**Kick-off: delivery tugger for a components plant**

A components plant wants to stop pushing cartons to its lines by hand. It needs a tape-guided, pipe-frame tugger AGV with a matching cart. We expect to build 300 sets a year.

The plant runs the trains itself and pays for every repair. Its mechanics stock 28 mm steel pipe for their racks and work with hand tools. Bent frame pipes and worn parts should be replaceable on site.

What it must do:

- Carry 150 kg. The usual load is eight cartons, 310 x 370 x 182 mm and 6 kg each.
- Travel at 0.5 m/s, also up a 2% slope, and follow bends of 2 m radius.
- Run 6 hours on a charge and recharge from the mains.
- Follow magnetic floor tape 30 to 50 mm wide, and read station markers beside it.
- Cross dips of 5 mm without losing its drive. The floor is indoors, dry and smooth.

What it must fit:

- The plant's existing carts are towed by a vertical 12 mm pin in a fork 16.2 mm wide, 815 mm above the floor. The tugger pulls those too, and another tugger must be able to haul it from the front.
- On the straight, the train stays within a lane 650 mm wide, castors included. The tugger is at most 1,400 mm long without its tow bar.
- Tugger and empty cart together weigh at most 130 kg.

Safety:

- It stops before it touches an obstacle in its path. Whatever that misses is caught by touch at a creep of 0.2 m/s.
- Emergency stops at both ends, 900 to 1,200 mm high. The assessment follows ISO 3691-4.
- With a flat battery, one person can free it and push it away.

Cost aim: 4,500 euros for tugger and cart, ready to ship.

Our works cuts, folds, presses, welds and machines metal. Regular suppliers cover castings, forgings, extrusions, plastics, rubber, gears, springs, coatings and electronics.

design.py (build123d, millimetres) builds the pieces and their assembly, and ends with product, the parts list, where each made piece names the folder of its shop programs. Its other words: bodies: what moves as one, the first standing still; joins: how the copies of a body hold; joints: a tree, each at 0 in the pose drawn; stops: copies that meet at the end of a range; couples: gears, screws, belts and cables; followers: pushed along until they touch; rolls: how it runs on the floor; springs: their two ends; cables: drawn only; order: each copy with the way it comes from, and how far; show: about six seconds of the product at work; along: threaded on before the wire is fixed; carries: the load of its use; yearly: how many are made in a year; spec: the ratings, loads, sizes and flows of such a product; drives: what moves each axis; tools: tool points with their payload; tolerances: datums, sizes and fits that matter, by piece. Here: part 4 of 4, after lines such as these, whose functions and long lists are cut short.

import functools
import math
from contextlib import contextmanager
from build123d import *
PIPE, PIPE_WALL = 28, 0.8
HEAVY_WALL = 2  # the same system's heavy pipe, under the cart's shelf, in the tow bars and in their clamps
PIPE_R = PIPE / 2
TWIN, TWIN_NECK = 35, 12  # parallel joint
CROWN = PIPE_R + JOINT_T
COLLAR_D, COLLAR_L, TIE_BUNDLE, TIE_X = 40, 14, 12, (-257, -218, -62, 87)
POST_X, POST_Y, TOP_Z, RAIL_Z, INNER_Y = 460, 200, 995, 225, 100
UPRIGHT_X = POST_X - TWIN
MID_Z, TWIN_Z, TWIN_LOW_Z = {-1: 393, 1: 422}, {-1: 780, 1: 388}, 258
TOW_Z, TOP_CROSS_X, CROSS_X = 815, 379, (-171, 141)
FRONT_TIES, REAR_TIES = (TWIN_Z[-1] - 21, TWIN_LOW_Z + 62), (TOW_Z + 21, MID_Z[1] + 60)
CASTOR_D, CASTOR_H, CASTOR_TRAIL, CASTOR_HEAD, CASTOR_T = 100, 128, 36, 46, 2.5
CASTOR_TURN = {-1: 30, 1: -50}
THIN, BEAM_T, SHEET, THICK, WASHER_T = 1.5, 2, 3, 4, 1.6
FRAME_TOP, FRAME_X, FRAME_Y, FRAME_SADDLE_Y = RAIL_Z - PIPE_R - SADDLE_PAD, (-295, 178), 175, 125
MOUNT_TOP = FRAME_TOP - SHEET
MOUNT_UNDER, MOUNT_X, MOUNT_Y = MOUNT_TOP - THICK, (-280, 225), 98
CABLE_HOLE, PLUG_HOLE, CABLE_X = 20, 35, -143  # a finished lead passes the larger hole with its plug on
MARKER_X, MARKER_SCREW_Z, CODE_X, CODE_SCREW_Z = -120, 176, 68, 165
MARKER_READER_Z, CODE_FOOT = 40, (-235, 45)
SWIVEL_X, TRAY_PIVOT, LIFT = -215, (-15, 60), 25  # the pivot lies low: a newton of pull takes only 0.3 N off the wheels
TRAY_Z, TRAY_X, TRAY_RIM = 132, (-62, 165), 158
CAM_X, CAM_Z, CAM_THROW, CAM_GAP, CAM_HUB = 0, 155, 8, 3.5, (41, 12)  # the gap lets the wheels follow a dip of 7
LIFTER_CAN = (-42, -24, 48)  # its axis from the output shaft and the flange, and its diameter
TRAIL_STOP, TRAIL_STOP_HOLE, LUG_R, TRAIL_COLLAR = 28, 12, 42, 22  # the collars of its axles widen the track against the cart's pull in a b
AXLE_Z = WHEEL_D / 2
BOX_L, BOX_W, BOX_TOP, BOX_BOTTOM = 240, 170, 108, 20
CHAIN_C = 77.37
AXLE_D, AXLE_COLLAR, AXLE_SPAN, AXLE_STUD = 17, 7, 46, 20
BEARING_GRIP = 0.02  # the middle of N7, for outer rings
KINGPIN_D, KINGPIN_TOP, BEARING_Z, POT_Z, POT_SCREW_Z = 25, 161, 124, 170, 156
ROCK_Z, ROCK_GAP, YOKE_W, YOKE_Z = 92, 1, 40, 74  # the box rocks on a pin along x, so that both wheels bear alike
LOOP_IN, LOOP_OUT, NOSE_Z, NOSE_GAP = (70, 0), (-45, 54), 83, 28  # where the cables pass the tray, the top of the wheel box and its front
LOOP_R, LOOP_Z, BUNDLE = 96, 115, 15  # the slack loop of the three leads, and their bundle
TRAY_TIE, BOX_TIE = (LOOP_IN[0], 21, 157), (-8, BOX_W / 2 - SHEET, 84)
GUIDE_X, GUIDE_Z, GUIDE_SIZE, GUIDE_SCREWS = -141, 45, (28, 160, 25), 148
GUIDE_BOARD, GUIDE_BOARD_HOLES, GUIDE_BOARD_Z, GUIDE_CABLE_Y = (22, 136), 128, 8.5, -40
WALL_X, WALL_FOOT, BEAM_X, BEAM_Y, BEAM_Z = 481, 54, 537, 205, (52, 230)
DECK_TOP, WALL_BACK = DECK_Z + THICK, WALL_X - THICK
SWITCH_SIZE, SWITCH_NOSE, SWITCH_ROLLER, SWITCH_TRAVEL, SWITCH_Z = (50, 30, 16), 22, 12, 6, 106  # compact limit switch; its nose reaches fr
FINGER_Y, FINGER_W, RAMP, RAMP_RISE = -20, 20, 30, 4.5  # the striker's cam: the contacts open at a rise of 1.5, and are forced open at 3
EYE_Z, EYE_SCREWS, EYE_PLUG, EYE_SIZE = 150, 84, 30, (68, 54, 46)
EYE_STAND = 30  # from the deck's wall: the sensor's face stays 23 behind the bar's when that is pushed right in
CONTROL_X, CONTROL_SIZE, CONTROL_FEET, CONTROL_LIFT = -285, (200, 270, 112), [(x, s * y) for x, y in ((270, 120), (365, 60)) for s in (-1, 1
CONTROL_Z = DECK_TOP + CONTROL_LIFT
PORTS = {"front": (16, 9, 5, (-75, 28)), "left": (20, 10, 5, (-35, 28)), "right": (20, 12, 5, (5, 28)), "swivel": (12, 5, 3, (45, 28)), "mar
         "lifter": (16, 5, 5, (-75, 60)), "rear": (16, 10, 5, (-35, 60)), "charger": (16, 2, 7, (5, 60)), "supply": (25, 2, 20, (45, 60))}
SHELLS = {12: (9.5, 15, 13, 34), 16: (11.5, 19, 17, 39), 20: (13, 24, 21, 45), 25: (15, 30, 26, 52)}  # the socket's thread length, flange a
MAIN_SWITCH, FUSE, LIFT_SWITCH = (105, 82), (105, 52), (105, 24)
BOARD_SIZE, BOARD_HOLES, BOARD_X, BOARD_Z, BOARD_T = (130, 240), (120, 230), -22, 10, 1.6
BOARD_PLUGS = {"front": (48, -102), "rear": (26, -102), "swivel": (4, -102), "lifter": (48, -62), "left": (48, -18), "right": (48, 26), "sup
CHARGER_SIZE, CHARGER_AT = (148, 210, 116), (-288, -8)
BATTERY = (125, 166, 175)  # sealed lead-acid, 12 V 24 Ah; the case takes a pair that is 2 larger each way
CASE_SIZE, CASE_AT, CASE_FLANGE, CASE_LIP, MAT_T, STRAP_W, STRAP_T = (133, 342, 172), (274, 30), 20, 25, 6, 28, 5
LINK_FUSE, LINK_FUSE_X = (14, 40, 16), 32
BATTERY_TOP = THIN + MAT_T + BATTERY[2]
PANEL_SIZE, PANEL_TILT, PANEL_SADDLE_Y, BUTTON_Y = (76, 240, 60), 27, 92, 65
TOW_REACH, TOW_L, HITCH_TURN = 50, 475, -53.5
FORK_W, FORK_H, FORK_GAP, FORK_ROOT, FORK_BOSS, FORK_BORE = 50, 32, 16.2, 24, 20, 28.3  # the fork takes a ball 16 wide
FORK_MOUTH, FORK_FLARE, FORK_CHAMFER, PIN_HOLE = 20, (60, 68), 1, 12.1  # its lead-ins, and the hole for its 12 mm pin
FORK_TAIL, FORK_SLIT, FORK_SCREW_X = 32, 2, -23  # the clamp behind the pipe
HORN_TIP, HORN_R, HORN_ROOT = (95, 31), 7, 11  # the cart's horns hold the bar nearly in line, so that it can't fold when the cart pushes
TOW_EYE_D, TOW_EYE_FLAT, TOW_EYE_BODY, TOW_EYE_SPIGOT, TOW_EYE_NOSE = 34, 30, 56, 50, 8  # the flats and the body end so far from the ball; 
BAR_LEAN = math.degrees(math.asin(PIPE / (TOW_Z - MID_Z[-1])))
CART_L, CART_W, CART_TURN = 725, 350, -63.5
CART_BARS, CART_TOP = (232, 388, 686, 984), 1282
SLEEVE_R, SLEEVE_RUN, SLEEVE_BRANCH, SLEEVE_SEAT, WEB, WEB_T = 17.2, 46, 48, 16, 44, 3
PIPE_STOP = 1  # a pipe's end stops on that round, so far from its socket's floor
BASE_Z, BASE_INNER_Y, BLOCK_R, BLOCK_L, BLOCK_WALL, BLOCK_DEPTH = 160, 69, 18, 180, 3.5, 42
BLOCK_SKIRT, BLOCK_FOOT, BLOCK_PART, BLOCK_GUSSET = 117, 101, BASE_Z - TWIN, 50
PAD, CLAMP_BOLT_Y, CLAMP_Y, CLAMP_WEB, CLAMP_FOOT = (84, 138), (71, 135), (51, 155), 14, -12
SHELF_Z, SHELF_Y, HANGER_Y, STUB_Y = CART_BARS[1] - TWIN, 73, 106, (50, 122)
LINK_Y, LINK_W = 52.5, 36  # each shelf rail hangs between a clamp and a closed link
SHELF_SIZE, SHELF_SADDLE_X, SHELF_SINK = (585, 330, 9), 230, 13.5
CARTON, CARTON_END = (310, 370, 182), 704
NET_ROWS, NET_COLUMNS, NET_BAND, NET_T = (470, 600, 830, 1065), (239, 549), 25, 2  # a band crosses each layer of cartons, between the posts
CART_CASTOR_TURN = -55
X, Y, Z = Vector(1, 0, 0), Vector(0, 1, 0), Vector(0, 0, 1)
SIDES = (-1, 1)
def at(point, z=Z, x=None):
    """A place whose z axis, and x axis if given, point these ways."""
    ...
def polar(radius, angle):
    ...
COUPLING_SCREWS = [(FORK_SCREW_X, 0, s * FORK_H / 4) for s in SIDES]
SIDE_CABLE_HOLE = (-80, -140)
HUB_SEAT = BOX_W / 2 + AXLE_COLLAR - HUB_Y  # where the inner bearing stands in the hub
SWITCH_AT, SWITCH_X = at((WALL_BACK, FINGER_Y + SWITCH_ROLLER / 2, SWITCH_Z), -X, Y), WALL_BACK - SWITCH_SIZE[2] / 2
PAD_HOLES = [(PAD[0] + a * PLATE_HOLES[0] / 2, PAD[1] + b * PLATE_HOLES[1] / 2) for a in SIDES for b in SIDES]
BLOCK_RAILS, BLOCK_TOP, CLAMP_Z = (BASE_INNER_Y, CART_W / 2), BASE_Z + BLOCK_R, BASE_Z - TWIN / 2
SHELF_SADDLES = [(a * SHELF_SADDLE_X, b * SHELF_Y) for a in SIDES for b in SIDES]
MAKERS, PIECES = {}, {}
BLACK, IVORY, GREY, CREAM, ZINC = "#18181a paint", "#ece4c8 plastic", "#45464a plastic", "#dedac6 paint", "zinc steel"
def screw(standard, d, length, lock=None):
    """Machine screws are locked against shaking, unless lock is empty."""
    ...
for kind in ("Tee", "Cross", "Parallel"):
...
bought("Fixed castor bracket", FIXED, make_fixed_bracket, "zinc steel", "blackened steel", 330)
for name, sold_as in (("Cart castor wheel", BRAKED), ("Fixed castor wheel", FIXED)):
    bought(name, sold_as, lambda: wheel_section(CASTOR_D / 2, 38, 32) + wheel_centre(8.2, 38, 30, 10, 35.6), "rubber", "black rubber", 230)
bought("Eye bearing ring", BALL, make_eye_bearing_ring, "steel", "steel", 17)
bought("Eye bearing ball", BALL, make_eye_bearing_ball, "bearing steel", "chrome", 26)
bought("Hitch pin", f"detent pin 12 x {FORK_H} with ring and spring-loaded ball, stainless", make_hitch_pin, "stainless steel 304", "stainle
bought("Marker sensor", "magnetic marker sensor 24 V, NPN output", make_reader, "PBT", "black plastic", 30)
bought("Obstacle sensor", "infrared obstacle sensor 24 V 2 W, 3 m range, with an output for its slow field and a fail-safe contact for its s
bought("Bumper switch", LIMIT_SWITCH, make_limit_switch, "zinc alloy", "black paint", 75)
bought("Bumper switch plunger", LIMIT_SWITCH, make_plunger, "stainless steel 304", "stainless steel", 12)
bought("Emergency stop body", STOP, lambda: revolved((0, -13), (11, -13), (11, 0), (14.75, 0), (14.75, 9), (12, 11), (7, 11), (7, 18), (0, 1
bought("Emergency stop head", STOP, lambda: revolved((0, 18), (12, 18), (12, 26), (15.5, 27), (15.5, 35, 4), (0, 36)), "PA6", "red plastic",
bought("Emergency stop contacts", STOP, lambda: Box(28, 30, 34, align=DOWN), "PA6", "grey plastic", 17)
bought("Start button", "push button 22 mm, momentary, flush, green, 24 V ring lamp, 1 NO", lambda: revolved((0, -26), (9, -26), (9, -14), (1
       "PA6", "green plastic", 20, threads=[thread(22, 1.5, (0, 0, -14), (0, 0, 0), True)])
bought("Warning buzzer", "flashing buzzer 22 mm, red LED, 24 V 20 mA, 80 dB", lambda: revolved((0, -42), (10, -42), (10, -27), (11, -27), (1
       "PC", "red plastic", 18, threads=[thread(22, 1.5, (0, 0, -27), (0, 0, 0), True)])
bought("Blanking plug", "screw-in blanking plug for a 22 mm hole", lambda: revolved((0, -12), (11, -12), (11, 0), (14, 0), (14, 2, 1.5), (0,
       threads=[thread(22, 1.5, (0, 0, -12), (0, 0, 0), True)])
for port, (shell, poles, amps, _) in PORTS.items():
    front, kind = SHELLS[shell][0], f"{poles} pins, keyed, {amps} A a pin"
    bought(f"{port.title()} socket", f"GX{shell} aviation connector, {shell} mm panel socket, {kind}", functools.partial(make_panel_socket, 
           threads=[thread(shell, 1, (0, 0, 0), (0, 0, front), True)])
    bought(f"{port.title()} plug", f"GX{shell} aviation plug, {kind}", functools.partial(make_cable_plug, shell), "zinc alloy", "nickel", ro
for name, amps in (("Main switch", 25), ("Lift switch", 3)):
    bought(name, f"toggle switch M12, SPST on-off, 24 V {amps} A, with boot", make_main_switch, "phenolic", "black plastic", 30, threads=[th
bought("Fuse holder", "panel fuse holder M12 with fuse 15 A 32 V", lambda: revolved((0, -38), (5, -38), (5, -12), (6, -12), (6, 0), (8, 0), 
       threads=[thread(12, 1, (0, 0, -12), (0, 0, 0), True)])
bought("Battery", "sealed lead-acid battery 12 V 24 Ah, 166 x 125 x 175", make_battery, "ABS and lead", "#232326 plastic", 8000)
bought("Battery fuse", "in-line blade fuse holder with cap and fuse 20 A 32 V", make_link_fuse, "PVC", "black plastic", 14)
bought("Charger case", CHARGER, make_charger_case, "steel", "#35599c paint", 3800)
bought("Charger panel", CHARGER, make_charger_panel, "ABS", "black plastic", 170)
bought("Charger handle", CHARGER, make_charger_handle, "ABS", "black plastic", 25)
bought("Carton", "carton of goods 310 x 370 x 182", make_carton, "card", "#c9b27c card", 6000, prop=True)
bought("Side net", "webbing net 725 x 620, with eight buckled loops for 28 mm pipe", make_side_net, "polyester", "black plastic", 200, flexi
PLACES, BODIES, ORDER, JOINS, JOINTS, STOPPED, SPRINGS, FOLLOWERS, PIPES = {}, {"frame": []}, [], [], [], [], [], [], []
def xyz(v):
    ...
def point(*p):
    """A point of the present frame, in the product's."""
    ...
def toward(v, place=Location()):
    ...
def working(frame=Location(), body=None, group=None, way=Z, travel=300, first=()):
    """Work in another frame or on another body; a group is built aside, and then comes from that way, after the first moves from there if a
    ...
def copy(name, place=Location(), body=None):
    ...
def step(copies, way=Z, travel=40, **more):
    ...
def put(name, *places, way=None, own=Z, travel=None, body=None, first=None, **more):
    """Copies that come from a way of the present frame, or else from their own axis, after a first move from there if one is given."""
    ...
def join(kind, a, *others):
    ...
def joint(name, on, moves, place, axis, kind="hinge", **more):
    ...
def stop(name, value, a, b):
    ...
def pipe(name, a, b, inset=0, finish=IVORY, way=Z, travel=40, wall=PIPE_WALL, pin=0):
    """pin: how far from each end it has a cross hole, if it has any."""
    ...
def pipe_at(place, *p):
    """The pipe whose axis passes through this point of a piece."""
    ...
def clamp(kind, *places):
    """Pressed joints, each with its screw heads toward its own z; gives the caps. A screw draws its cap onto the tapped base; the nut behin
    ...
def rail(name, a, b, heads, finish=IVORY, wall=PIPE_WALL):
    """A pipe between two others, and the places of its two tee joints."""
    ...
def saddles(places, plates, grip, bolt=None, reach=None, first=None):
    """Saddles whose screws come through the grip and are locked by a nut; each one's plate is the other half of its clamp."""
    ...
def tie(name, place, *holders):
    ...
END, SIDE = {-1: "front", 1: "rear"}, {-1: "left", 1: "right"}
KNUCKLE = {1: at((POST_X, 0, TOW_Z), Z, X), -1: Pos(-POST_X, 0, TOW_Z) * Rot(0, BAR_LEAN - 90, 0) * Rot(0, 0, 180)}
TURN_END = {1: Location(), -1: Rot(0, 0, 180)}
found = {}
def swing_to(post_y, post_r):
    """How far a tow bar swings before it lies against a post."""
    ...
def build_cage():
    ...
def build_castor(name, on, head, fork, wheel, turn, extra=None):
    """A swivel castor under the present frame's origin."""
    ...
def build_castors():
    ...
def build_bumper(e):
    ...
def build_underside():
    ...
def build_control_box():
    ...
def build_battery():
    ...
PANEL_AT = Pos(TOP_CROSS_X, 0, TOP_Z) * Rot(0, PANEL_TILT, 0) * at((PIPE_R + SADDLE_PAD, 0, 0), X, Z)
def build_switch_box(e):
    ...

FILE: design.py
def build_tow_bar(e, turn):
    name, on = f"{END[e]} tow bar", "front knuckle" if e < 0 else "frame"
    swivel = "front hitch" if e < 0 else "hitch"
    with working(KNUCKLE[e] * Pos(TOW_REACH, 0, 0)):
        with working(Rot(0, 0, turn), name, name + " set", X, 50 if e > 0 else 43.5, [250 * Z]):
            bar = pipe("Tow bar", (0, 0, 0), (TOW_L, 0, 0), TOW_EYE_BODY, GREY, wall=HEAVY_WALL, pin=TOW_EYE_SPIGOT / 2)
            for end in (Location(), Pos(TOW_L, 0, 0) * Rot(0, 0, 180)):
                with working(end):
                    eye = found["tow eye", e] = put("Tow eye", at((0, 0, 0), X), own=-Z, travel=TOW_EYE_SPIGOT + 5)
                    join("glue", bar, eye)
                    join("press", put("Tow bar pin", Pos(TOW_EYE_BODY + TOW_EYE_SPIGOT / 2, 0, PIPE_R), travel=PIPE + 5), bar, eye)
                    join("press", eye, step([copy("Eye bearing ring"), copy("Eye bearing ball")], Z, 20)[0])
        with working(body=on):
            put(screw("ISO4017", 12, 50, lock=""), Pos(0, 0, FORK_H / 2))
            put("Lock nut M12", at((0, 0, -FORK_H / 2), -Z), travel=25)
        swing = swing_to(POST_Y, CROWN)
        # The tow eye's ball also lets it tilt 7 degrees in its fork
        joint(swivel, on, name, (0, 0, 0), Z, range=[-swing - turn, swing - turn], **({"after": {"front bar lift": round(90 - BAR_LEAN, 1)}} if e < 0 else {}))
        for s, half in zip(SIDES, found["tow joints", e][::e]):
            stop(swivel, s * swing - turn, bar, half)
    return bar


def raised_angle():
    """The spare bar swings up until it meets the lid of the switch box."""
    edge = (PANEL_AT * Pos(PANEL_SIZE[0] / 2, 0, PANEL_SIZE[2] + 2 * THIN)).position - Vector(POST_X, 0, TOW_Z)
    return round(90 - BAR_LEAN + math.degrees(math.atan2(edge.Z, edge.X) - math.asin(PIPE_R / edge.length)), 1)


def cart_pipe(name, a, b, inset, way, travel, wall=PIPE_WALL):
    return pipe(name, a, b, inset, GREY, way, travel, wall)

def build_cart_half(s):
    """Two corner blocks and the long rails between them, on the side s."""
    block = {1: "Corner block right", -1: "Corner block left"}
    start, middle, (inner, outer) = BLOCK_L - BLOCK_DEPTH + PIPE_STOP, CART_L / 2, (s * y for y in BLOCK_RAILS)
    end = CART_L - start
    front = put(block[s])
    rails = [cart_pipe("Base rail", (start, inner, BLOCK_PART), (end, inner, BLOCK_PART), 0, X, 50)]
    with working(group=f"{SIDE[s]} ladder", way=X, travel=50):
        link = cart_pipe("Base link", (middle, inner, BASE_Z), (middle, outer, BASE_Z), SLEEVE_SEAT, Z, 30)
        for y, way in ((inner, s * Y), (outer, -s * Y)):
            tee = put("Cart tee", at((middle, y, BASE_Z), Z, way), own=-X, travel=40)
            rails.append(cart_pipe("Base rail", (start, y, BASE_Z), (end, y, BASE_Z), 0, X, 280))
            join("glue", tee, link, rails[-1])
    rear = put(block[-s], Pos(CART_L, 0, 0) * Rot(0, 0, 180), way=X, travel=50)
    for b in (front, rear):
        join("glue", b, *rails)
    return front, rear


def build_cart_frame(x):
    half, bars, uprights = CART_W / 2, [], []
    for k, z in enumerate(CART_BARS):
        lowest, highest = k == 0, k == len(CART_BARS) - 1
        fitting = put("Cart tee" if lowest or highest else "Cart cross", at((x, 0, z), X, -Z if highest else Z), way=Z, travel=40)
        bars.append(cart_pipe("Crossbar", (x, -half, z), (x, half, z), SLEEVE_SEAT, Y, 220))
        join("glue", fitting, bars[-1], *uprights[-1:])
        if k == 1:
            join("glue", bars[-1], *put("Shelf link", *[at((x, s * LINK_Y, z - TWIN / 2), s * Y, Z) for s in SIDES], travel=115))
        if not highest:
            towed = x == 0 and z < TOW_Z < CART_BARS[k + 1]
            name = "Coupling upright" if towed else "Short upright" if lowest else "Centre upright"
            uprights.append(cart_pipe(name, (x, 0, z), (x, 0, CART_BARS[k + 1]), SLEEVE_SEAT, Z, 40, HEAVY_WALL if towed else PIPE_WALL))
            join("glue", fitting, uprights[-1])
            if towed:
                place = at((0, 0, TOW_Z), Z, -X)
                found["coupling"] = put("Cart coupling", place, travel=180)
                join("clamp", found["coupling"], uprights[-1])
                put(screw("ISO4762", 6, 35), *[place * at((u, FORK_BOSS, w), Y) for u, _, w in COUPLING_SCREWS])
    posts = []
    for s in SIDES:
        with working(group=f"post {SIDE[s]} {x}", way=s * Y, travel=40):
            posts.append(cart_pipe("Cart post", (x, s * half, BLOCK_FOOT + BLOCK_WALL + PIPE_STOP), (x, s * half, CART_TOP - SLEEVE_SEAT), 0, Z, 40))
            for bar, z in zip(bars, CART_BARS):
                join("glue", put("Cart tee", at((x, s * half, z), X, -s * Y), way=Z, travel=CART_TOP - z + SLEEVE_RUN), posts[-1], bar)
    with working(group=f"top bar {x}", travel=40):
        top = cart_pipe("Crossbar", (x, -half, CART_TOP), (x, half, CART_TOP), SLEEVE_SEAT, Z, 40)
        for s, post in zip(SIDES, posts):
            join("glue", put("Cart elbow", at((x, s * half, CART_TOP), s * X, -s * Y), way=s * Y, travel=40), top, post)
    return posts


def build_cart():
    halves = {}
    for s in SIDES:
        with working(group=f"{SIDE[s]} half", way=s * Y, travel=40):
            halves[s] = build_cart_half(s)
    for k, (x, out) in enumerate(((0, -X), (CART_L, X))):
        for z in (BLOCK_PART, BASE_Z):
            cart_pipe("End rail", (x, -CART_W / 2, z), (x, CART_W / 2, z), BLOCK_R + 2, out, 40)  # between the posts' sockets, clear of the rounds beside them
        put("End clamp", *[at((x, s * sum(CLAMP_Y) / 2, CLAMP_Z), out, Z) for s in SIDES], travel=35)
        bolts = [Vector(x, s * y, CLAMP_Z) for s in SIDES for y in CLAMP_BOLT_Y]
        heads, nuts = [at(p + out * CLAMP_WEB, out) for p in bolts], [at(p - out * (PIPE_R + BLOCK_WALL + 0.15), -out) for p in bolts]
        put("Washer M6", *heads, *nuts, travel=5)
        put(screw("ISO4017", 6, 45, lock=""), *[p * Pos(0, 0, WASHER_T) for p in heads])
        put("Lock nut M6", *[p * Pos(0, 0, WASHER_T) for p in nuts], travel=12)
        with working(group=f"cart frame {x}", travel=80):
            for s, post in zip(SIDES, build_cart_frame(x)):
                join("glue", halves[s][k], post)
    for s in SIDES:
        name = f"{SIDE[s]} cart castor"
        with working(Pos(PAD[0], s * PAD[1], CASTOR_H)):
            build_castor(name, "cart", "Cart castor plate", ["Cart castor fork", "Brake pedal"], ["Cart castor wheel"], CART_CASTOR_TURN)
        with working(Pos(CART_L - PAD[0], s * PAD[1], CASTOR_H)):
            name, axle = f"{SIDE[s]} cart wheel", (0, 0, CASTOR_D / 2 - CASTOR_H)
            step([copy("Fixed castor bracket"), copy("Fixed castor wheel", at(axle, Y), name)], -Z, 30)
            joint(name, "cart", name, axle, -Y)
    put(screw("TAPPING", 6.3, 25), *[at((u, s * y, CASTOR_H - CASTOR_T), -Z) for x, y in PAD_HOLES for u in (x, CART_L - x) for s in SIDES])
    for s in SIDES:
        with working(group=f"{SIDE[s]} shelf rail", way=s * Y, travel=9.5, first=[-30 * Z, 900 * X]):
            for x in (0, CART_L):
                stub = cart_pipe("Shelf stub", (x, s * STUB_Y[0], SHELF_Z), (x, s * STUB_Y[1], SHELF_Z), 0, Z, 40)
                join("press", stub, *put("Cart pipe cap", *[at((x, s * y, SHELF_Z), s * end * Y) for end, y in zip(SIDES, STUB_Y)]))
            clamp("Tee", *rail("Shelf rail", (0, s * SHELF_Y, SHELF_Z), (CART_L, s * SHELF_Y, SHELF_Z), -Z, GREY, HEAVY_WALL))
    clamp("Parallel", *[at((x, s * HANGER_Y, SHELF_Z + TWIN / 2), out, Z) for x, out in ((0, -X), (CART_L, X)) for s in SIDES])
    with working(Pos(CART_L / 2, 0, SHELF_Z + PIPE_R)):
        shelf = put("Shelf", travel=30)
        for s in SIDES:
            saddles([at((x, y, 0), -Z, Y) for x, y in SHELF_SADDLES if s * y > 0], [shelf] * 2, SHELF_SIZE[2], screw("ISO10642", 6, 20, lock=""), first=s * CART_W * Y)


def tie_cables():
    places = [at((x, -POST_Y, RAIL_Z), X, Y) for x in TIE_X] + [at((-UPRIGHT_X, -POST_Y, z), Z, Y) for z in FRONT_TIES] + [at((POST_X, POST_Y, z), Z, -X) for z in REAR_TIES]
    for place in places:
        tie("Cable tie", place, pipe_at(place, 0, 0, 0))


def load_cart():
    for column in range(2):
        under = "Shelf-1"
        for layer in range(4):
            carton = put("Carton", Pos(CARTON_END - (column + 0.5) * CARTON[0], 0, SHELF_Z + PIPE_R + SHELF_SIZE[2] + layer * CARTON[2]), way=-Y, travel=400)
            join("rests", carton, under)
            under = carton
    for place in (Pos(0, CART_W / 2, 0), Pos(CART_L, -CART_W / 2, 0) * Rot(0, 0, 180)):  # the nets close the sides after loading
        tie("Side net", place, *[pipe_at(place, x, 0, NET_ROWS[0]) for x in (0, CART_L)])


build_cage()
for e in SIDES:
    build_bumper(e)
build_underside()
build_castors()
build_control_box()
build_battery()
for e in SIDES:
    build_switch_box(e)
tie_cables()
spare_bar = build_tow_bar(-1, 0)
joint("front bar lift", "frame", "front knuckle", (-POST_X, 0, TOW_Z), Y, range=[0, raised_angle()], holds_by="hand")
stop("front bar lift", 0, spare_bar, pipe_at(Location(), -POST_X, 0, MID_Z[-1]))
stop("front bar lift", raised_angle(), spare_bar, found["lid", -1])
build_tow_bar(1, HITCH_TURN)
CART_AT = KNUCKLE[1] * Pos(TOW_REACH, 0, -TOW_Z) * Rot(0, 0, HITCH_TURN) * Pos(TOW_L, 0, 0) * Rot(0, 0, CART_TURN - HITCH_TURN) * Pos(TOW_REACH, 0, 0)
with working(CART_AT, "cart", "cart set", (*polar(1, CART_TURN), 0), 60):
    build_cart()
with working(CART_AT, "cart"):
    join("snap", found["coupling"], put("Hitch pin", Pos(-TOW_REACH, 0, TOW_Z + FORK_H / 2), travel=50))
    load_cart()
    bend, horn = CART_TURN - HITCH_TURN, Vector(HORN_TIP[0] - TOW_REACH, HORN_TIP[1])
    swing = round(math.degrees(math.atan2(horn.Y, horn.X) - math.asin((math.sqrt(TOW_EYE_D ** 2 - FORK_MOUTH ** 2) / 2 + HORN_R) / horn.length)), 2)
    joint("coupling", "rear tow bar", "cart", (-TOW_REACH, 0, TOW_Z), Z, range=[round(s * swing - bend, 2) for s in SIDES])  # a ball like the hitch's
    for s in SIDES:
        stop("coupling", s * swing - bend, found["tow eye", 1], found["coupling"])
    SHELF_MIDDLE = point(CART_L / 2, 0, SHELF_Z + PIPE_R + SHELF_SIZE[2])


# ---------------------------------------------------------------- cables

CABLES, GREY_LEAD, BLACK_LEAD, RED_LEAD = [], "#a8a48c rubber", "black rubber", "#a02020 rubber"


def cable(d, finish, *course):
    """course: points, each with its direction where that matters, and the name of a body before the points that it carries."""
    body, stations = "frame", []
    for item in course:
        if isinstance(item, str):
            body = item
        else:
            stations.append((body, *map(Vector, item)) if len(item) == 2 else (body, Vector(item), None))
    points = [p for _, p, _ in stations]
    ways = [(b - a).normalized() for a, b in zip(points, points[1:])]
    CABLES.append({"d": d, "finish": finish, "through": [[body, xyz(p), xyz((way or a + b).normalized())] for (body, p, way), a, b in zip(stations, ways[:1] + ways, ways + ways[-1:])]})


def coiled(centre, u, v, start, end, rise):
    """Points round an oval with the half axes u and v, from one angle to another; it moves by rise on the way."""
    count, sense = round(abs(end - start) / 60), math.copysign(1, end - start)
    turns = [(k / count, *polar(1, start + (end - start) * k / count)) for k in range(count + 1)]
    return [(Vector(centre) + u * c + v * s + Vector(rise) * share, (v * c - u * s) * sense) for share, c, s in turns]


SOCKETS = {port: place for port, (*_, place) in PORTS.items()}
WALL_AT = CONTROL_X + CONTROL_SIZE[0] / 2 - THIN
TIED = POST_Y - PIPE_R - TIE_BUNDLE / 2


def plug(name, dy=0, dz=0):
    return (WALL_AT + SHELLS[PORTS[name][0]][3], SOCKETS[name][0] + dy, CONTROL_Z + SOCKETS[name][1] + dz), X


def behind(place, depth, dy=0, way=-X):
    return (WALL_AT - depth, place[0] + dy, CONTROL_Z + place[1]), way


def on_board(name, dy=0):
    x, y = BOARD_PLUGS[name]
    pad = Vector(CONTROL_X + BOARD_X + x, y + dy, CONTROL_Z + BOARD_Z + BOARD_T)
    return (pad + 18 * Z, -Z), (pad, -Z)


def wire_control_box():
    for port in ("front", "rear", "lifter", "markers", "left", "right", "swivel"):
        start, (over, pad) = behind(SOCKETS[port], 12), on_board("lifter", -4.5) if port == "markers" else on_board(port)
        crest = (Vector(start[0]) + over[0] * 2) / 3
        cable(5 if port in ("left", "right", "lifter") else 4, GREY_LEAD, start, (crest.X, crest.Y, max(start[0][2], over[0].Z + 20)), over, pad)  # single cores, laid side by side
    cable(3, GREY_LEAD, behind(LIFT_SWITCH, 24), ((WALL_AT - 56, 109, CONTROL_Z + 40), -X), *on_board("lift switch"))
    cable(3.5, RED_LEAD, behind(SOCKETS["supply"], 12, 3), behind((75, 62), 42, way=Y), behind(FUSE, 36.5, -5, Y))
    cable(3.5, RED_LEAD, behind(FUSE, 36.5), behind((FUSE[0], 67), 54, way=Z), behind(MAIN_SWITCH, 24, 8, X))
    cable(3.5, RED_LEAD, behind(MAIN_SWITCH, 24, -8), behind((78, 62), 58, way=(-0.4, -0.6, -0.7)), *on_board("supply", 2.5))
    cable(3.5, BLACK_LEAD, behind(SOCKETS["supply"], 12, -3), behind((50, 55), 50, way=(-0.8, 0.3, -0.5)), *on_board("supply", -2.5))
    cable(3, RED_LEAD, behind(SOCKETS["charger"], 12, 5), behind((45, 84), 46, way=Y), behind((90, 92), 48, way=Y), behind(MAIN_SWITCH, 24, 8, X))
    cable(3, BLACK_LEAD, behind(SOCKETS["charger"], 12, -5), behind((19, 61), 32, way=Y), behind(SOCKETS["supply"], 12, -6.5, X))


def wire_supply():
    x, z = CASE_AT[0] - BATTERY[0] / 2 + 5, DECK_TOP + BATTERY_TOP + 8
    poles = [CASE_AT[1] + a * (BATTERY[1] / 2 + 0.15) + b * (BATTERY[1] / 2 - 18) for a in SIDES for b in SIDES]
    cable(7, BLACK_LEAD, plug("supply", 3.5), (-95, 85, 306), *coiled((20, 68, 286), 115 * X, 98 * Y, 110, -330, -30 * Z), (160, 40, 275), (x - 28, -60, 350), ((x - 24, poles[0] + 8, z - 22), (0.3, -0.5, 1)), ((x, poles[0], z), X))
    cable(7, BLACK_LEAD, plug("supply", -3.5), (-85, 62, 298), *coiled((22, 62, 276), 103 * X, 88 * Y, 100, -620, -29 * Z)[:-1], (20, 172, 252), (140, 178, 272), ((x - 28, poles[3], z - 60), Z), ((x, poles[3], z), X))
    for s, pole in zip(SIDES, poles[1:3]):
        fuse_x, fuse_y = CASE_AT[0] + LINK_FUSE_X, CASE_AT[1] + s * LINK_FUSE[1] / 2
        cable(5, RED_LEAD, ((x + 26, pole, z), X), ((fuse_x - 17, fuse_y + s * 17, z), X), ((fuse_x, fuse_y, z), -s * Y))
    side = CHARGER_AT[0] - CHARGER_SIZE[0] / 2
    for finish, dy in ((RED_LEAD, -2), (BLACK_LEAD, 2)):
        cable(3, finish, plug("charger", dy), (-116, 30 + dy, 320), (-138, 130 + dy, 284), ((-200, 156 + dy, 268), -X), ((-360, 156 + dy, 272), -X), (-406 - dy, 95, 312), (-412 - dy, 0, 348),
              *coiled((-412 - dy, -62, 392), 22 * Y - 14 * X, 36 * Z + 6 * dy * Y, -90, -540, -12 * Y), (-392, -74 + dy, 444), ((side, -64 + dy, 456), X))


def swivel_loop(out, up):
    """The course of a lead that lies so far outward of the bundle's middle, and so far above it: from the mount through the tie on the tray, round the drum, to the tie in the wheel box."""
    def station(x, y, z, way):
        way, radial = Vector(way).normalized(), Vector(x, y)
        side = (radial - way * radial.dot(way)).normalized()
        return Vector(SWIVEL_X + x, y, z) + side * out + way.cross(side) * up, way

    loop = lambda *angles: [station(*polar(LOOP_R, a), LOOP_Z, (*polar(1, a - 90), 0)) for a in angles]
    return [station(CABLE_X - SWIVEL_X + 2, 2, MOUNT_TOP, -Z), "tray", station(TRAY_TIE[0], TRAY_TIE[1] - BUNDLE / 2, TRAY_TIE[2], -Z), station(*LOOP_IN, TRAY_Z, (0.1, -0.7, -0.7)),
            station(72, -42, LOOP_Z, (-0.15, -1, 0)), *loop(-70), "wheel box", *loop(-160), station(-70, 33, LOOP_Z + 5, (0.75, 0.65, 0)), station(*LOOP_OUT, BOX_TOP - 1, (0.5, 0.48, -0.72)),
            station(BOX_TIE[0], BOX_TIE[1] - BUNDLE / 2, BOX_TIE[2], X)]


def wire_drive():
    """Each motor lead has two cores of 0.75 mm2 and six of 0.25. The three leads are laced into one slack loop round the housing's drum, which is still loose on it at full lock."""
    wheel_box = lambda x, y, z, way: ((SWIVEL_X + x, y, z), way)
    sensor = SWIVEL_X + GUIDE_X
    cable(7, BLACK_LEAD, plug("left"), (-117, -26, 260), *swivel_loop(-3.6, -2), wheel_box(17, 45, 72, (0, -1, -0.3)), wheel_box(-12, 15, AXLE_Z, -X), wheel_box(33 - CHAIN_C, 14, AXLE_Z, -X))
    cable(7, BLACK_LEAD, plug("right"), (-117, 5, 260), *swivel_loop(3.6, -2), wheel_box(22, 49, 74, (0, -1, -0.35)), wheel_box(21, 10, AXLE_Z, -Y), wheel_box(CHAIN_C - 33, -14, AXLE_Z, X))
    cable(6, GREY_LEAD, plug("swivel"), (-127, 32, 260), *swivel_loop(0, 3.7), wheel_box(13, 53, 93, (0, -1, 0.15)), wheel_box(-9, 31, 97, -X), wheel_box(-CHAIN_C, 10, 100, (-1, -0.3, 0)), (SWIVEL_X - 102, 5, 92),
          wheel_box(-BOX_L / 2, 0, NOSE_Z, (-1, -0.5, -0.35)), ((sensor, GUIDE_CABLE_Y, 52), -Z), ((sensor, GUIDE_CABLE_Y, GUIDE_Z - GUIDE_SIZE[2] + GUIDE_BOARD_Z + BOARD_T), -Z))
    cable(3, GREY_LEAD, plug("swivel", 3), (-124, 40, 262), (-143, 16, 234), ((CABLE_X - 9, 3, MOUNT_TOP), -Z), (-162, 2, 181), "tray", ((SWIVEL_X + 21, 0, POT_Z + 3), -X))
    (x, y), reader_z, (can_x, can_y, _) = SIDE_CABLE_HOLE, MARKER_READER_Z + 11, LIFTER_CAN
    cable(6, BLACK_LEAD, plug("lifter"), (-102, -95, 298), (x - 2, y + 12, 250), ((x, y + 6, FRAME_TOP - 2), -Z), ((x, y + 8, 182), -Z), ((CAM_X + can_x - 12, can_y - MOUNT_Y, CAM_Z + 2), X))
    through = lambda dx: [plug("markers", 0, dx / 2), (-108 + dx, -122, 296 + dx), (x - 4 + dx, y - 1, 250), ((x + dx, y - 5, FRAME_TOP - 2), -Z)]
    cable(3.5, BLACK_LEAD, *through(-3), (-88, -156, 168), (-90, -180, 132), (-106, -187, 104), ((MARKER_X, -FRAME_Y - 9, 80), -Z), ((MARKER_X, -FRAME_Y - 9, reader_z), -Z))
    cable(3.5, BLACK_LEAD, *through(3), (-50, -160, 180), (30, -162, 160), (CODE_X, -168, 112), (CODE_X, -195, 58), ((CODE_X, CODE_FOOT[0] + 11, CODE_FOOT[1] - 6), -Y))


def wire_ends():
    along = lambda e, dz, *xs: [((x, -TIED, RAIL_Z + dz), e * X) for x in xs]
    gland = FINGER_Y + SWITCH_ROLLER / 2 + SWITCH_NOSE + SWITCH_SIZE[0]
    eye = lambda e: [((e * (WALL_X - 25), 0, EYE_Z), e * X), ((e * (WALL_X + EYE_STAND - EYE_PLUG), 0, EYE_Z), e * X)]
    switch = lambda e: [(e * 435, e * 72, 160), ((e * 460, e * (gland + 26), SWITCH_Z + 22), -Z), ((e * SWITCH_X, e * gland, SWITCH_Z), -e * Y)]
    for d, dz, end in ((5, 2.6, eye(-1)), (5, -2.6, switch(-1))):
        cable(d, GREY_LEAD, plug("front", -2, dz), (-116, -105, 280 + dz), (-135, -155, 262 + dz), ((CROSS_X[0], -174, 250 + dz), -X), *along(-1, dz, *TIE_X[1::-1]),
              *coiled((-352, -176, 268), (55 + 2 * dz) * X, (40 + dz) * Z + 6 * Y, -70, -760, 22 * Y), (-345 + dz, -140, 196), (-405, -70, 158 + 3 * dz), *end)
    over = lambda dz: [((CROSS_X[1], -176, 250 + dz), X), (188, -183, 205 + dz), ((243, -185, 177 + dz), X), (308, -172, 192 + dz), (395, -100, 170 + dz)]
    cable(5, GREY_LEAD, plug("rear", -3), (-92, -62, 305), (-100, -150, 262), (-88, -172, 238), *along(1, 0, *TIE_X[2:]), *over(0), *eye(1))
    cable(5, BLACK_LEAD, plug("rear", 2, -3), (-70, -52, 290), *coiled((35, -118, 262), 58 * X, 50 * Y, 180, 960, -16 * Z), *along(1, 4, TIE_X[3]), *over(5), *switch(1))
    height, _, depth = PANEL_SIZE
    for e in SIDES:
        box = TURN_END[e] * PANEL_AT
        inside = lambda x, y, s=1: ((box * Pos(x, y, depth / 2)).position, toward(s * X, box))
        for y, deep in [(e * BUTTON_Y, 47)] + [(BUTTON_Y, 42)] * (e < 0):  # from the start button to the stop's contacts, and to the buzzer
            s = math.copysign(1, y)
            cable(3, BLACK_LEAD, inside(height / 2 - 26, 4 * s, -1), ((box * Pos(-26, y / 2, depth / 2)).position, toward(s * Y, box)), inside(height / 2 - deep, y - 6 * s))
        if e < 0:
            up = [plug("front", 3), (-104, -110, 286), (-150, -158, 280), (-240, -170, 271), (-385, -182, 280), *[((-UPRIGHT_X, -TIED, z), Z) for z in FRONT_TIES[::-1]], (-425, -165, 850)]
        else:
            up = [plug("rear", 2, 3), (-70, -20, 300), (20, 40, 243), (105, 60, 249), (165, 135, 250), ((215, TIED, RAIL_Z), X), ((370, TIED, RAIL_Z), X), ((UPRIGHT_X, TIED, 290), Z), ((UPRIGHT_X, TIED, 405), Z),
                  *[((POST_X - POST_Y + TIED, POST_Y, z), Z) for z in REAR_TIES[::-1]]]
        end = [inside(height / 2 - 47, -BUTTON_Y)] if e < 0 else [inside(-height / 2 + 4, -BUTTON_Y), ((box * Pos(-16, -34, depth / 2)).position, toward(Y, box)), inside(height / 2 - 26, -4)]
        cable(5, BLACK_LEAD, *up, inside(-height / 2 - 12, -BUTTON_Y), *end)


wire_control_box()
wire_supply()
wire_drive()
wire_ends()
with working(CART_AT):  # the hitch pin's lanyard
    cable(1.5, "stainless steel", "cart", point(15 - TOW_REACH, 0, TOW_Z + 40), point(-18, -30, TOW_Z + 46), point(12, -48, TOW_Z + 20), point(-FORK_SCREW_X, -FORK_BOSS - 6, TOW_Z + FORK_H / 4))

def placed(name):
    piece = MAKERS[name]()
    return [place * piece for place in PLACES[name]]


if __name__ == "__main__":
    assembly = Compound(children=[
        *placed("Front upright"),  # Front upright
        *placed("Rear upright"),  # Rear upright
        *placed("Lower rail"),  # Lower rail
        *placed("Tee joint base"),  # Tee joint base
        *placed("Tee joint cap"),  # Tee joint cap
        *placed("Button screw M6x30"),  # Button screw M6x30
        *placed("Nut M6"),  # Nut M6
        *placed("Cross rail"),  # Cross rail
        *placed("Tow rail"),  # Tow rail
        *placed("Tow knuckle"),  # Tow knuckle
        *placed("Cap screw M8x30, nylon patch"),  # Cap screw M8x30, nylon patch
        *placed("Stop collar"),  # Stop collar
        *placed("Set screw M5x6, thread lock"),  # Set screw M5x6, thread lock
        *placed("Post"),  # Post
        *placed("Parallel joint base"),  # Parallel joint base
        *placed("Parallel joint cap"),  # Parallel joint cap
        *placed("Button screw M6x35"),  # Button screw M6x35
        *placed("Front inner rail"),  # Front inner rail
        *placed("Middle inner rail"),  # Middle inner rail
        *placed("Rear inner rail"),  # Rear inner rail
        *placed("Cross joint base"),  # Cross joint base
        *placed("Cross joint cap"),  # Cross joint cap
        *placed("Top rail"),  # Top rail
        *placed("Pipe cap"),  # Pipe cap
        *placed("Deck"),  # Deck
        *placed("Clinch nut M6"),  # Clinch nut M6
        *placed("Guide tube"),  # Guide tube
        *placed("Bumper beam"),  # Bumper beam
        *placed("Rod bush"),  # Rod bush
        *placed("Deck grommet"),  # Deck grommet
        *placed("Bumper switch"),  # Bumper switch
        *placed("Bumper switch plunger"),  # Bumper switch plunger
        *placed("Hole plug"),  # Hole plug
        *placed("Sensor spacer"),  # Sensor spacer
        *placed("Obstacle sensor"),  # Obstacle sensor
        *placed("Button screw M4x40, nylon patch"),  # Button screw M4x40, nylon patch
        *placed("Bumper spring"),  # Bumper spring
        *placed("Bumper rod"),  # Bumper rod
        *placed("Bumper bar"),  # Bumper bar
        *placed("Button screw M6x10, thread lock"),  # Button screw M6x10, thread lock
        *placed("Striker"),  # Striker
        *placed("Button screw M6x12, thread lock"),  # Button screw M6x12, thread lock
        *placed("Pipe saddle"),  # Pipe saddle
        *placed("Button screw M6x16"),  # Button screw M6x16
        *placed("Drive frame"),  # Drive frame
        *placed("Rating plate"),  # Rating plate
        *placed("Large grommet"),  # Large grommet
        *placed("Clinch nut M5"),  # Clinch nut M5
        *placed("Marker bracket"),  # Marker bracket
        *placed("Code bracket"),  # Code bracket
        *placed("Button screw M5x8, thread lock"),  # Button screw M5x8, thread lock
        *placed("Marker sensor"),  # Marker sensor
        *placed("Button screw M4x20, nylon patch"),  # Button screw M4x20, nylon patch
        *placed("Nut M4"),  # Nut M4
        *placed("Saddle pad"),  # Saddle pad
        *placed("Wheel box"),  # Wheel box
        *placed("Rocker yoke"),  # Rocker yoke
        *placed("Pivot bush"),  # Pivot bush
        *placed("Kingpin"),  # Kingpin
        *placed("Rocker pin"),  # Rocker pin
        *placed("Set screw M6x6, thread lock"),  # Set screw M6x6, thread lock
        *placed("Grommet"),  # Grommet
        *placed("Lead tie"),  # Lead tie
        *placed("Cap screw M8x12, thread lock"),  # Cap screw M8x12, thread lock
        *placed("Nut M8"),  # Nut M8
        *placed("Stub axle"),  # Stub axle
        *placed("Washer M12"),  # Washer M12
        *placed("Nut M12, thread lock"),  # Nut M12, thread lock
        *placed("Drive motor"),  # Drive motor
        *placed("Drive motor shaft"),  # Drive motor shaft
        *placed("Bolt M5x12, thread lock"),  # Bolt M5x12, thread lock
        *placed("Key"),  # Key
        *placed("Motor sprocket"),  # Motor sprocket
        *placed("Set screw M5x10, thread lock"),  # Set screw M5x10, thread lock
        *placed("Wheel hub"),  # Wheel hub
        *placed("Drive tyre"),  # Drive tyre
        *placed("Bearing 6003 inner ring"),  # Bearing 6003 inner ring
        *placed("Bearing 6003 outer ring"),  # Bearing 6003 outer ring
        *placed("Bearing spacer"),  # Bearing spacer
        *placed("Hub circlip"),  # Hub circlip
        *placed("Wheel sprocket"),  # Wheel sprocket
        *placed("Cap screw M5x12, thread lock"),  # Cap screw M5x12, thread lock
        *placed("Axle circlip"),  # Axle circlip
        *placed("Chain"),  # Chain
        *placed("Wheel guard"),  # Wheel guard
        *placed("Guard lid"),  # Guard lid
        *placed("Guide sensor case"),  # Guide sensor case
        *placed("Guide board"),  # Guide board
        *placed("Tapping screw 2.9x9.5"),  # Tapping screw 2.9x9.5
        *placed("Guide bracket"),  # Guide bracket
        *placed("Small grommet"),  # Small grommet
        *placed("Tray"),  # Tray
        *placed("Tray cheek"),  # Tray cheek
        *placed("Lift bar"),  # Lift bar
        *placed("Jack stud"),  # Jack stud
        *placed("Cable tab"),  # Cable tab
        *placed("Swivel housing"),  # Swivel housing
        *placed("Bearing 6005 inner ring"),  # Bearing 6005 inner ring
        *placed("Bearing 6005 outer ring"),  # Bearing 6005 outer ring
        *placed("Housing circlip"),  # Housing circlip
        *placed("Spring seat"),  # Spring seat
        *placed("Button screw M3x10, nylon patch"),  # Button screw M3x10, nylon patch
        *placed("Kingpin circlip"),  # Kingpin circlip
        *placed("Potentiometer bracket"),  # Potentiometer bracket
        *placed("Steering potentiometer"),  # Steering potentiometer
        *placed("Potentiometer shaft"),  # Potentiometer shaft
        *placed("Washer M8"),  # Washer M8
        *placed("Potentiometer nut"),  # Potentiometer nut
        *placed("Button screw M3x4, nylon patch"),  # Button screw M3x4, nylon patch
        *placed("Set screw M4x4, nylon patch"),  # Set screw M4x4, nylon patch
        *placed("Trailing arm"),  # Trailing arm
        *placed("Trailing stub axle"),  # Trailing stub axle
        *placed("Trailing wheel centre"),  # Trailing wheel centre
        *placed("Trailing wheel tyre"),  # Trailing wheel tyre
        *placed("Suspension spring"),  # Suspension spring
        *placed("Top mount"),  # Top mount
        *placed("Weld nut M8"),  # Weld nut M8
        *placed("Lift bush"),  # Lift bush
        *placed("Mount grommet"),  # Mount grommet
        *placed("Lift motor"),  # Lift motor
        *placed("Lift motor shaft"),  # Lift motor shaft
        *placed("Lift cam"),  # Lift cam
        *placed("Bearing 6007 inner ring"),  # Bearing 6007 inner ring
        *placed("Bearing 6007 outer ring"),  # Bearing 6007 outer ring
        *placed("Cam circlip"),  # Cam circlip
        *placed("Lift shaft"),  # Lift shaft
        *placed("Spring pin"),  # Spring pin
        *placed("Wing nut"),  # Wing nut
        *placed("Pivot pin"),  # Pivot pin
        *placed("Pin clip"),  # Pin clip
        *placed("Bolt M8x16, thread lock"),  # Bolt M8x16, thread lock
        *placed("Pipe socket"),  # Pipe socket
        *placed("Castor fork"),  # Castor fork
        *placed("Castor wheel centre"),  # Castor wheel centre
        *placed("Castor tyre"),  # Castor tyre
        *placed("Castor stem"),  # Castor stem
        *placed("Box spacer"),  # Box spacer
        *placed("Control box"),  # Control box
        *placed("Board standoff"),  # Board standoff
        *placed("Front socket"),  # Front socket
        *placed("Small socket nut"),  # Small socket nut
        *placed("Left socket"),  # Left socket
        *placed("Socket nut"),  # Socket nut
        *placed("Right socket"),  # Right socket
        *placed("Swivel socket"),  # Swivel socket
        *placed("Switch nut"),  # Switch nut
        *placed("Markers socket"),  # Markers socket
        *placed("Lifter socket"),  # Lifter socket
        *placed("Rear socket"),  # Rear socket
        *placed("Charger socket"),  # Charger socket
        *placed("Supply socket"),  # Supply socket
        *placed("Large socket nut"),  # Large socket nut
        *placed("Lift switch"),  # Lift switch
        *placed("Main switch"),  # Main switch
        *placed("Fuse holder"),  # Fuse holder
        *placed("Button screw M6x25, thread lock"),  # Button screw M6x25, thread lock
        *placed("Control board"),  # Control board
        *placed("Button screw M3x6, nylon patch"),  # Button screw M3x6, nylon patch
        *placed("Control lid"),  # Control lid
        *placed("Front plug"),  # Front plug
        *placed("Left plug"),  # Left plug
        *placed("Right plug"),  # Right plug
        *placed("Swivel plug"),  # Swivel plug
        *placed("Markers plug"),  # Markers plug
        *placed("Lifter plug"),  # Lifter plug
        *placed("Rear plug"),  # Rear plug
        *placed("Charger plug"),  # Charger plug
        *placed("Supply plug"),  # Supply plug
        *placed("Charger case"),  # Charger case
        *placed("Charger panel"),  # Charger panel
        *placed("Charger handle"),  # Charger handle
        *placed("Battery case"),  # Battery case
        *placed("Battery case side"),  # Battery case side
        *placed("Battery mat"),  # Battery mat
        *placed("Battery"),  # Battery
        *placed("Battery fuse"),  # Battery fuse
        *placed("Battery strap"),  # Battery strap
        *placed("Button screw M5x12, thread lock"),  # Button screw M5x12, thread lock
        *placed("Nut M5"),  # Nut M5
        *placed("Bolt M6x10, thread lock"),  # Bolt M6x10, thread lock
        *placed("Switch box"),  # Switch box
        *placed("Emergency stop body"),  # Emergency stop body
        *placed("Emergency stop head"),  # Emergency stop head
        *placed("Button nut"),  # Button nut
        *placed("Emergency stop contacts"),  # Emergency stop contacts
        *placed("Start button"),  # Start button
        *placed("Warning buzzer"),  # Warning buzzer
        *placed("Switch box lid"),  # Switch box lid
        *placed("Blanking plug"),  # Blanking plug
        *placed("Cable tie"),  # Cable tie
        *placed("Tow bar"),  # Tow bar
        *placed("Tow eye"),  # Tow eye
        *placed("Tow bar pin"),  # Tow bar pin
        *placed("Eye bearing ring"),  # Eye bearing ring
        *placed("Eye bearing ball"),  # Eye bearing ball
        *placed("Bolt M12x50"),  # Bolt M12x50
        *placed("Lock nut M12"),  # Lock nut M12
        *placed("Corner block left"),  # Corner block left
        *placed("Base rail"),  # Base rail
        *placed("Base link"),  # Base link
        *placed("Cart tee"),  # Cart tee
        *placed("Corner block right"),  # Corner block right
        *placed("End rail"),  # End rail
        *placed("End clamp"),  # End clamp
        *placed("Washer M6"),  # Washer M6
        *placed("Bolt M6x45"),  # Bolt M6x45
        *placed("Lock nut M6"),  # Lock nut M6
        *placed("Crossbar"),  # Crossbar
        *placed("Short upright"),  # Short upright
        *placed("Cart cross"),  # Cart cross
        *placed("Shelf link"),  # Shelf link
        *placed("Centre upright"),  # Centre upright
        *placed("Coupling upright"),  # Coupling upright
        *placed("Cart coupling"),  # Cart coupling
        *placed("Cap screw M6x35, thread lock"),  # Cap screw M6x35, thread lock
        *placed("Cart post"),  # Cart post
        *placed("Cart elbow"),  # Cart elbow
        *placed("Cart castor fork"),  # Cart castor fork
        *placed("Brake pedal"),  # Brake pedal
        *placed("Cart castor wheel"),  # Cart castor wheel
        *placed("Cart castor plate"),  # Cart castor plate
        *placed("Fixed castor bracket"),  # Fixed castor bracket
        *placed("Fixed castor wheel"),  # Fixed castor wheel
        *placed("Tapping screw 6.3x25"),  # Tapping screw 6.3x25
        *placed("Shelf stub"),  # Shelf stub
        *placed("Cart pipe cap"),  # Cart pipe cap
        *placed("Shelf rail"),  # Shelf rail
        *placed("Shelf"),  # Shelf
        *placed("Countersunk screw M6x20"),  # Countersunk screw M6x20
        *placed("Hitch pin"),  # Hitch pin
        *placed("Carton"),  # Carton
        *placed("Side net"),  # Side net
    ])


def rolled(distance):
    turns = {**{f"{END[e]} {SIDE[s]} castor": CASTOR_TURN[e] for e in SIDES for s in SIDES}, **{f"{SIDE[s]} cart castor": CART_CASTOR_TURN for s in SIDES}}
    wheels = [name + " wheel" for name in turns] + [f"{SIDE[s]} cart wheel" for s in SIDES]
    return {"roll": distance, **{name: -turn for name, turn in turns.items()}, **dict.fromkeys(wheels, round(math.degrees(2 * distance / CASTOR_D)))}


product = {
    "name": "Pipe-frame tugger AGV with cart",
    "yearly": 300,
    "pieces": {name: {k: v for k, v in PIECES[name].items() if k != "length"} for name in PLACES},
    "bodies": BODIES,
    "joins": JOINS,
    "joints": JOINTS,
    "stops": STOPPED,
    "couples": [found["couple", s] for s in SIDES],
    "followers": FOLLOWERS,
    "springs": SPRINGS,
    "rolls": {"along": [-1, 0, 0], "wheels": [[f"{SIDE[s]} {wheel}", found[tyre, s]] for wheel, tyre in (("wheel", "tyre"), ("trailing wheel", "trailing")) for s in SIDES]},
    "drives": [*[{"joint": f"{SIDE[s]} wheel", "by": found["drive", s], "rated": 6, "peak": 12, "speed": 465, "brake": True} for s in SIDES],
               {"joint": "lift cam", "by": found["lifter"], "rated": 15, "peak": 22, "speed": 48, "brake": True}],
    "tools": [{"on": "Shelf-1", "at": SHELF_MIDDLE, "payload_kg": 150}],
    "carries": [{"on": ["Shelf-1"], "newtons": 1470}],
    # Rails: BAT 24 V from two 12 V 24 Ah batteries, joined through a 20 A fuse, then the 15 A fuse and the main switch ("supply" plug; the charger's 4 A join between fuse and switch, "charger" plug);
    #   VM 24 V, 14 A peak (the lifter runs only at a standstill), from BAT through two relays in series, which close only after a resistor has charged VM; 24 V, 1 A, from BAT through a 1.5 A fuse, for sensors, stop loops and brakes,
    #   and through converters 12 V, 0.1 A, for the gates and 5 V, 0.3 A.
    # Stop loops: both emergency stops and both bumper switches have two positive-opening contacts, one in loop A, which carries 24 V, and one in loop B, which carries ground ("front" and "rear" plugs).
    #   Each loop holds a force-guided relay, and the two in series give the rail SAFE for both motor relays and the gate drivers' enable. A start button sets them again, but only through both
    #   their break contacts: a stuck switch or relay, or a short to a rail, prevents the next start, and a short between the loops blows the fuse.
    # Stop field: the leading obstacle sensor's contact works a third force-guided relay, which doesn't latch. From SAFE it gives the rail GO for both brakes and the wheels' gate drivers, so the train
    #   goes on when the way is clear, and the lifter works meanwhile; while a start button is held, it may back off at creep speed. The controller reads all three relays on an analogue input.
    # Left and right motor, 3.5 A, held to 6.8 A by a shunt, its amplifier and a comparator: a bridge of four 60 V MOSFETs of 14 nC and two IR2104 each; their brakes, 0.2 A: on GO, a MOSFET each;
    #   their encoders: 5 V and two inputs each ("left" and "right" plugs).
    # Lift motor, 2 A, held to 2.9 A: a third such bridge on VM; its encoder: 5 V and a pulse-width input ("lifter" plug); lift switch: an input. Marker sensors: 24 V and one input each ("markers" plug).
    # Guide board: 5 V and the serial input; steering potentiometer: 5 V and an analogue input ("swivel" plug).
    # At each end, obstacle sensor: 24 V and an input, which slows the train to 0.2 m/s; start button: the relays' coils and an input, its lamp a MOSFET; in front, the buzzer: a MOSFET.
    "cables": CABLES,
    "order": ORDER,
    "show": [{"move": {"lift cam": 180}, "seconds": 1},
             {"move": {"lift cam": 0}, "seconds": 1},
             {"move": {"steering": 45}, "seconds": 0.7},
             {"move": {**rolled(500), "steering": 0, "hitch": 28, "coupling": 4}, "seconds": 1.6},
             {"move": {**rolled(1400), "hitch": -HITCH_TURN, "coupling": HITCH_TURN - CART_TURN}, "seconds": 2.2}],
    "tolerances": {name: {"general": "ISO 2768-mK", "datums": [list(face), [d / 2, 0, z]], "features": [{"at": [0, 0, z], "d": d, "size": size, "ra": 0.8}]} for name, face, z, d, size in (
        ("Wheel hub", (16, 0, HUB_SEAT), HUB_SEAT + 5, 35 - BEARING_GRIP, "JS7"), ("Swivel housing", (40, 0, TRAY_Z), BEARING_Z + 12, 47 - BEARING_GRIP, "JS7"),
        ("Kingpin", (23, 0, BOX_TOP + ROCK_GAP), BEARING_Z + 12, KINGPIN_D, "h6"), ("Stub axle", (9, 0, 0), AXLE_COLLAR + 5, AXLE_D, "h6"),
        ("Trailing stub axle", (9, 0, 0), TRAIL_COLLAR + 5, AXLE_D, "h6"))},  # the bearing seats
    "spec": {"grams": 100000, "volts": 24, "watts": 70, "run_hours": 6},
}
